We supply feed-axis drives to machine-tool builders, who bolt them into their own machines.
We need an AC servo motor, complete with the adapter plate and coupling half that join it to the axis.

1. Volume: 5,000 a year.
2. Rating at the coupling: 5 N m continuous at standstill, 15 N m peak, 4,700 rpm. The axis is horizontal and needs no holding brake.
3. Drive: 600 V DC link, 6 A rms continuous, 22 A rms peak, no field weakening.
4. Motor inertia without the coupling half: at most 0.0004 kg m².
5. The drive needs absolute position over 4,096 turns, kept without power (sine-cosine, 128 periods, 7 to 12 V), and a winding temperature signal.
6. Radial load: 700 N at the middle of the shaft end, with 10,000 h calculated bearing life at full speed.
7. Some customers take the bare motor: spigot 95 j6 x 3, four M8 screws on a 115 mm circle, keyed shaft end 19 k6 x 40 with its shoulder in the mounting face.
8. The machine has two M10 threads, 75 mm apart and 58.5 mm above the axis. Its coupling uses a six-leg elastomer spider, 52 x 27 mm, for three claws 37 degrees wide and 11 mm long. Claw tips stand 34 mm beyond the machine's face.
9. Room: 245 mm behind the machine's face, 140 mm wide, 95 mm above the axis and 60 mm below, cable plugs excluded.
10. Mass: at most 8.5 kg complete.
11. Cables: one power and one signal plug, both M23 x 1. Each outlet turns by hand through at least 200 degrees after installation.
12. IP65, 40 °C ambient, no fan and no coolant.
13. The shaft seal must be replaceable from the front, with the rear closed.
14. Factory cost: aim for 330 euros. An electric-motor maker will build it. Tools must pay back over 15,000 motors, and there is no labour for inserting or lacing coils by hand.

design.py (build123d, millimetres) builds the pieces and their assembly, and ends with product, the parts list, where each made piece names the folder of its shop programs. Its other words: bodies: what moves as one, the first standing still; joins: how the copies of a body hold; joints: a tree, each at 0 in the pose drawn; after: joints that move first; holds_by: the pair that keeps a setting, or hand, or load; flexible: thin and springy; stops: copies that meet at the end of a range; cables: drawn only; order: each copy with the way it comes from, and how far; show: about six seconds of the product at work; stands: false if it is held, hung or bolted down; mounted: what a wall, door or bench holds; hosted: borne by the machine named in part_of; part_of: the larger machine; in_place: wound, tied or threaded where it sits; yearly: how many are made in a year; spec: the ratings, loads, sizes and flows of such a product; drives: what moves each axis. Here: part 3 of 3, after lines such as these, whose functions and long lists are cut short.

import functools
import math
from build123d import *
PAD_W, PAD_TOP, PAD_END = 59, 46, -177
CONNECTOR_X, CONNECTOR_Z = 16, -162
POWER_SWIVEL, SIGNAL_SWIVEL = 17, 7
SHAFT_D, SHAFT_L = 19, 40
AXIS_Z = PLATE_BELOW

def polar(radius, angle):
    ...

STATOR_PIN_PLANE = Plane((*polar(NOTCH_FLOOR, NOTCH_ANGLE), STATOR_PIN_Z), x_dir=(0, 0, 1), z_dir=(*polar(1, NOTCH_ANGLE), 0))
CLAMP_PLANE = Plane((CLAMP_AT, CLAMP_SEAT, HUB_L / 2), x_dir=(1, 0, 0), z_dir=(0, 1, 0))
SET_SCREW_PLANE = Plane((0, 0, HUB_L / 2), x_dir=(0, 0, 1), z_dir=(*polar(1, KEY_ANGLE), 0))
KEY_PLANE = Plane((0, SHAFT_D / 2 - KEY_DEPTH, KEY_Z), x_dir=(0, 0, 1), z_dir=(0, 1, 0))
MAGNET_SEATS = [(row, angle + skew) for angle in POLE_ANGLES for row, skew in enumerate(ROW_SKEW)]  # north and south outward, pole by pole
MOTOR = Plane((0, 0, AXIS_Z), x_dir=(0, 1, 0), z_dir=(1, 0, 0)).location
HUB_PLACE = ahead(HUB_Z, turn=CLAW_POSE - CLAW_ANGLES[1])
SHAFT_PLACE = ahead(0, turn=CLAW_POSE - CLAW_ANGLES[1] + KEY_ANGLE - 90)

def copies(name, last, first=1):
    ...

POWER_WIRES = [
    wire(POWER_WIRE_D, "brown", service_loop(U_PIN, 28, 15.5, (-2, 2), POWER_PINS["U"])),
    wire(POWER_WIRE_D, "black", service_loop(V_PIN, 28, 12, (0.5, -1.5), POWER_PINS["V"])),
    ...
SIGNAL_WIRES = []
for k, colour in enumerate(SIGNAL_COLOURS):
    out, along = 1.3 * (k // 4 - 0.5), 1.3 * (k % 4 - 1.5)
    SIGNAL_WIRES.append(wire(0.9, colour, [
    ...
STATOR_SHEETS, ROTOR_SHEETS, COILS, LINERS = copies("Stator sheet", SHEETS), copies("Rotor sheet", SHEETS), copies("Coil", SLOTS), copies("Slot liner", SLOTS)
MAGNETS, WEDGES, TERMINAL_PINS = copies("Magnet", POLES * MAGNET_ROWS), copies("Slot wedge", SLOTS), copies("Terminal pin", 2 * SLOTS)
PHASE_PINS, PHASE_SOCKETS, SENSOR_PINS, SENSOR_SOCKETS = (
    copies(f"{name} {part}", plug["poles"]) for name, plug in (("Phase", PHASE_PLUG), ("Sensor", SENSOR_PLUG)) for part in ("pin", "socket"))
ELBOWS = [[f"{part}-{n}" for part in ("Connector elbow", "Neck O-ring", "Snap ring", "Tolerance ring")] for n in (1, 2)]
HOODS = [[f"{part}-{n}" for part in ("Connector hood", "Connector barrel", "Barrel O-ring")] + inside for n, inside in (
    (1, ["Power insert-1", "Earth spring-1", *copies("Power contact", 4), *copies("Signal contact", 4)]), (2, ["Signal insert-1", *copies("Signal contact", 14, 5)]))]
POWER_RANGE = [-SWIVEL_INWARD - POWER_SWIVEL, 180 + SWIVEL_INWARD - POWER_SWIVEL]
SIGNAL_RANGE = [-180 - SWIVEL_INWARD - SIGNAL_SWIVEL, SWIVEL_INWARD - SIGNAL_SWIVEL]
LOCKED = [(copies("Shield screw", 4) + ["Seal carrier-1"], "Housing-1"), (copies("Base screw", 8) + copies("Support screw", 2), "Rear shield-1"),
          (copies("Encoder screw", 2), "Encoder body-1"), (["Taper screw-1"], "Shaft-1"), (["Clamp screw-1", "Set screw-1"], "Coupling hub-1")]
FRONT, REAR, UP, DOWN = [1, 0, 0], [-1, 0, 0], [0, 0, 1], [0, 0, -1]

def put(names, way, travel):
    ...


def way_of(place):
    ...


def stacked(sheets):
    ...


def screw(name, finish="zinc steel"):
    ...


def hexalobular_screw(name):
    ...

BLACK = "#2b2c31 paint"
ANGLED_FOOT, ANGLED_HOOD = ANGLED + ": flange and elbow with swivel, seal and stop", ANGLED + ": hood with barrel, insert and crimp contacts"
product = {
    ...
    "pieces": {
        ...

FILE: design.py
        "Power contact": {"bought": ANGLED_HOOD, "material": "brass", "finish": "gold", "grams": 0.9},
        "Signal contact": {"bought": ANGLED_HOOD, "material": "brass", "finish": "gold", "grams": 0.3},
        "Hood screw": hexalobular_screw("hood screw M2.5 x 8 with hexalobular socket T8, supplied with the receptacle"),
        "Rating label": {"bought": "self-adhesive polyester label 76 x 32", "material": "PET", "finish": "light grey plastic", "grams": 0.5},
        "Flange screw": screw("ISO4762 M8x25"),
        "Flange washer": {"bought": "spring lock washer M8, DIN 127 B, 8.1 x 14.8 x 2", "material": "zinc steel", "finish": "zinc steel", "grams": 1.6},
        "Shield screw": screw("ISO7045 M4x16", BLACK),
        "Cover screw": screw("ISO7045 M4x12", BLACK),
        "Lock washer": {"bought": "spring lock washer M4, DIN 127 B, 4.1 x 7.6 x 0.9", "material": "zinc steel", "finish": BLACK, "grams": 0.2},
        "Base screw": hexalobular_screw("pan head screw ISO 14583 M2.5 x 8, hexalobular socket T8"),
        "Earth screw": screw("ISO7045 M4x8"),
        "Support screw": screw("ISO7045 M3x6"),
        "Encoder screw": screw("ISO7045 M2.5x5"),
        "Taper screw": screw("ISO4762 M4x45"),
        "Clamp screw": screw("ISO4762 M6x20"),
        "Set screw": screw("ISO4026 M6x12"),
        "Dowel": {"bought": "ISO2338 3x8"},
    },
    "bodies": {
        "frame": ["Housing-1"],
        "rotor": ["Shaft-1", "Key-1", *ROTOR_SHEETS, *MAGNETS, *copies("End plate", 2), "Bandage-1", *copies("Bandage ring", 2), "Front bearing inner ring-1",
                  "Rear bearing inner ring-1", "Shaft circlip-1", "Encoder shaft-1", "Taper screw-1", "Coupling hub-1", "Clamp screw-1", "Set screw-1"],
        "power head": ELBOWS[0] + HOODS[0] + copies("Hood screw", 2) + ["Lead sleeve-1"],
        "signal head": ELBOWS[1] + HOODS[1] + copies("Hood screw", 4, 3) + ["Lead sleeve-2"],
    },
    "joins": [
        *[[a, b, "glue"] for sheets in (STATOR_SHEETS, ROTOR_SHEETS) for a, b in zip(sheets, sheets[1:])],  # bonding varnish
        # the first five sheets lie in the seat's relief; the housing and the end plates are shrunk on warm
        *[[sheet, "Housing-1", "press"] for sheet in STATOR_SHEETS[5:]],
        *[[piece, "Shaft-1", "press"] for piece in ROTOR_SHEETS + copies("End plate", 2) + ["Front bearing inner ring-1", "Rear bearing inner ring-1"]],
        # the potting resin bonds all that it wets
        ["End insulator-1", STATOR_SHEETS[0], "glue"], ["End insulator-2", STATOR_SHEETS[-1], "glue"],
        *[[a, b, "glue"] for a, b in zip(LINERS, COILS)],
        *[[piece, "Potting-1", "glue"] for piece in COILS + WEDGES + copies("End insulator", 2) + ["Ring board-1", "Winding sensor-1"]],
        *[[pin, "End insulator-2", "press"] for pin in TERMINAL_PINS],
        *[[pin, COILS[k // 2], "solder"] for k, pin in enumerate(TERMINAL_PINS)],
        *[[piece, "Ring board-1", "solder"] for piece in TERMINAL_PINS + ["Winding sensor-1"] + PHASE_PINS + SENSOR_PINS],
        # sprung contacts in keyed plugs, which pull off by hand
        *[[socket, pin, "press"] for socket, pin in zip(PHASE_SOCKETS + SENSOR_SOCKETS, PHASE_PINS + SENSOR_PINS)], ["Encoder plug-1", "Encoder body-1", "press"],
        *[["Bandage-1", piece, "glue"] for piece in MAGNETS + copies("End plate", 2)],  # each magnet is bonded to its forty sheets as well
        *[[ring, "Bandage-1", "glue"] for ring in copies("Bandage ring", 2)],
        ["Dowel-2", "Housing-1", "press"],
        # drawn at nominal size; the seal's rubber oversize, the dowel's m6 and the keyway's P9 make the press
        ["Shaft seal-1", "Seal carrier-1", "press"], ["Dowel-1", "Housing-1", "press"], ["Key-1", "Shaft-1", "press"],
        ["Lead sleeve-1", "Connector elbow-1", "press"], ["Lead sleeve-2", "Connector elbow-2", "press"], ["Rating label-1", "Housing-1", "glue"],
        ["Coupling hub-1", "Shaft-1", "clamp"],
        # medium threadlocker, which a driver undoes, on the screws that have no lock washer; it also seals the carrier's thread
        *[[name, part, "glue"] for names, part in LOCKED for name in names],
    ],
    "joints": [
        {"name": "shaft", "type": "hinge", "on": "frame", "moves": "rotor", "at": [0, 0, AXIS_Z], "axis": FRONT},
        # each head turns by hand through 230 degrees, until its lug meets the end of the flange's groove
        {"name": "power swivel", "type": "hinge", "on": "frame", "moves": "power head", "at": [CONNECTOR_Z, -CONNECTOR_X, AXIS_Z + PAD_TOP], "axis": UP,
         "range": POWER_RANGE, "after": {"signal swivel": -90 - SIGNAL_SWIVEL}, "holds_by": ["Tolerance ring-1", "Connector base-1"]},
        {"name": "signal swivel", "type": "hinge", "on": "frame", "moves": "signal head", "at": [CONNECTOR_Z, CONNECTOR_X, AXIS_Z + PAD_TOP], "axis": UP,
         "range": SIGNAL_RANGE, "after": {"power swivel": 90 - POWER_SWIVEL}, "holds_by": ["Tolerance ring-2", "Connector base-2"]},
    ],
    "stops": [{"joint": joint, "at": end, "between": [f"Connector elbow-{n}", f"Connector base-{n}"]}
              for n, joint, ends in ((1, "power swivel", POWER_RANGE), (2, "signal swivel", SIGNAL_RANGE)) for end in ends],
    "drives": [{"joint": "shaft", "by": ["Coil-1", "Magnet-1"], "rated": 5, "peak": 15, "speed": 4700 * 6, "brake": False}],
    # Rails: U, V, W from the cabinet drive (600 V link, 4.7 A rms at standstill, 18.8 A peak); 7 to 12 V, 60 mA from the same drive for the encoder.
    # Winding: power contacts -> three 1.5 mm2 wires -> phase plug -> ring board -> terminal pins -> four coils in series a phase -> star point on the board.
    #   The sequence U, V, W turns the shaft clockwise, seen from the drive end (IEC 60034-8), the way the encoder counts up.
    # Earth: middle power contact -> 1.5 mm2 wire -> earth lug on a bare boss of the rear shield; the same contact -> earth spring -> barrel and shell.
    #   Both flanges are screwed with their plated undersides onto the bare pad, which also earths the cables' screens.
    # Winding sensor: ring board, 6.5 from all live copper and potted -> sensor plug -> two wires, insulated for 600 V -> small contacts of the
    #   power connector -> the drive's temperature input (2 mA).
    # Encoder: plug -> eight wires (supply, ground, sine, cosine and data pairs) -> signal connector -> the drive's encoder input.
    # No brake and no fan; the stop circuit is the drive's, which takes the current off U, V and W.
    "cables": POWER_WIRES + SIGNAL_WIRES,
    "order": [
        *stacked(STATOR_SHEETS),
        put(LINERS, REAR, 90),
        put("End insulator-1", FRONT, 15),
        {"group": "rear insulator", "steps": [{"put": ["End insulator-2"]}, put(TERMINAL_PINS, REAR, 8)]},
        put("@rear insulator", REAR, 15),
        {"put": COILS, "in_place": "wound"},
        put(WEDGES, FRONT, 95),
        {"group": "board", "steps": [{"put": ["Ring board-1"]}, put(["Phase header-1", *PHASE_PINS], REAR, 10), put(["Sensor header-1", *SENSOR_PINS], REAR, 10),
                                     put("Winding sensor-1", FRONT, 10)]},
        put("@board", REAR, 15),
        {"put": ["Potting-1"], "in_place": "poured"},
        put("Housing-1", FRONT, 125),  # at 150 C, down over the stator on its mandrel; a fixture in the sheets' notch lines it up with the pin's hole
        put("Dowel-2", way_of(MOTOR * STATOR_PIN_PLANE.location), 15),
        {"group": "rotor", "steps": [
            *stacked(ROTOR_SHEETS),
            {"group": "shaft and plate", "steps": [{"put": ["Shaft-1"]}, put("End plate-1", REAR, 130)]},
            put("@shaft and plate", FRONT, 120),
            put("End plate-2", REAR, 40),
            *[put(magnet, [0, *(round(v, 4) for v in polar(1, angle))], 15) for magnet, (_, angle) in zip(MAGNETS, MAGNET_SEATS)],
            {"put": ["Bandage-1"], "in_place": "wound"},
            put("Bandage ring-1", FRONT, 85),
            put("Bandage ring-2", REAR, 40)]},
        put("@rotor", REAR, 195),  # between centres, which keep the magnets off the bore
        # a sleeve presses on both rings; the housing stands on its rear face, and the shaft on a tube anvil under the end of the core's seat
        put(["Front bearing outer ring-1", "Front bearing inner ring-1"], FRONT, 75),
        put("Shaft circlip-1", FRONT, 60),
        {"group": "carrier", "steps": [{"put": ["Seal carrier-1"]}, put("Shaft seal-1", FRONT, 12)]},
        put("@carrier", FRONT, 60),
        # a sleeve presses on the inner ring alone; the shaft stands on a tube anvil under the drive end's shoulder
        put(["Rear bearing inner ring-1", "Rear bearing outer ring-1"], REAR, 20),
        put("Dowel-1", REAR, 20),
        {"group": "shield", "steps": [{"put": ["Rear shield-1"]}, put("Shield O-ring-1", FRONT, 10), put("Wave washer-1", FRONT, 20), put("Bearing O-ring-1", FRONT, 12)]},
        put("@shield", REAR, 45),
        put(copies("Shield screw", 4), REAR, 60),
        put(copies("Base O-ring", 2), UP, 10),
        # each receptacle is wired at the bench, plugs and lug included; they go down the pad's hole, and the hood hangs on its leads until the flange is fast
        *[step for n, parts in enumerate(ELBOWS, 1) for step in (
            {"group": f"receptacle {n}", "steps": [{"put": [f"Connector base-{n}", *parts]}, put(f"Lead sleeve-{n}", DOWN, 20)]},
            put(f"@receptacle {n}", UP, 15))],
        put(copies("Base screw", 8), UP, 40),  # with both elbows turned straight, so that their flutes stand over the front screws
        *[put(parts, UP, 35) for parts in HOODS],
        put(copies("Hood screw", 4), UP, 15),
        put("Earth lug-1", REAR, 40),
        put("Lock washer-5", REAR, 40),
        put("Earth screw-1", REAR, 45),
        {"group": "encoder", "steps": [
            {"put": ["Encoder body-1", "Encoder shaft-1"]},
            put("Encoder plug-1", [0, 1, 0], 25),
            put("Torque support-1", FRONT, 25),
            put(copies("Encoder screw", 2), FRONT, 25)]},
        put("@encoder", REAR, 50),
        put("Taper screw-1", REAR, 60),
        put(copies("Support screw", 2), REAR, 40),
        put(["Phase plug-1", *PHASE_SOCKETS], REAR, 30),
        put(["Sensor plug-1", *SENSOR_SOCKETS], REAR, 30),
        {"group": "cover", "steps": [{"put": ["Cover-1"]}, put("Cover O-ring-1", FRONT, 10)]},
        put("@cover", REAR, 25),
        put(copies("Lock washer", 4), REAR, 20),
        put(copies("Cover screw", 4), REAR, 25),
        put("Rating label-1", [0, 1, 0], 10),
        put("Key-1", way_of(SHAFT_PLACE * KEY_PLANE.location), 50),
        {"group": "hub", "steps": [{"put": ["Coupling hub-1"]}, put("Clamp screw-1", way_of(HUB_PLACE * CLAMP_PLANE.location), 35)]},
        put("@hub", FRONT, 30),
        put("Set screw-1", way_of(HUB_PLACE * SET_SCREW_PLANE.location), 25),
        put("Adapter plate-1", FRONT, 60),
        put(copies("Flange washer", 4), REAR, 30),
        put(copies("Flange screw", 4), REAR, 40),
    ],
    "show": [
        {"move": {"power swivel": 120, "signal swivel": -140}, "seconds": 1.2},
        {"move": {"power swivel": 0, "signal swivel": 0}, "seconds": 1},
        {"move": {"shaft": 90}, "seconds": 0.6},
        {"move": {"shaft": -90}, "seconds": 0.8},
        {"move": {"shaft": 1440}, "seconds": 3},
    ],
    "stands": False,
    "mounted": ["Adapter plate-1"],
    "part_of": "machine tool feed axis",
    "spec": {
        "grams": 5400 + 1520 + 410,
        "volts": 600,
        "ip": 65,
        "loads": [{"joint": "shaft", "newton_metres": 15}, {"on": "Shaft-1", "newtons": 700, "way": [0, 0, -1], "at": [SHAFT_L / 2, 0, AXIS_Z]}],
        "mates": [["Housing-1", "PCD 115"], ["Connector barrel-1", "M23x1"], ["Connector barrel-2", "M23x1"]],
    },
}
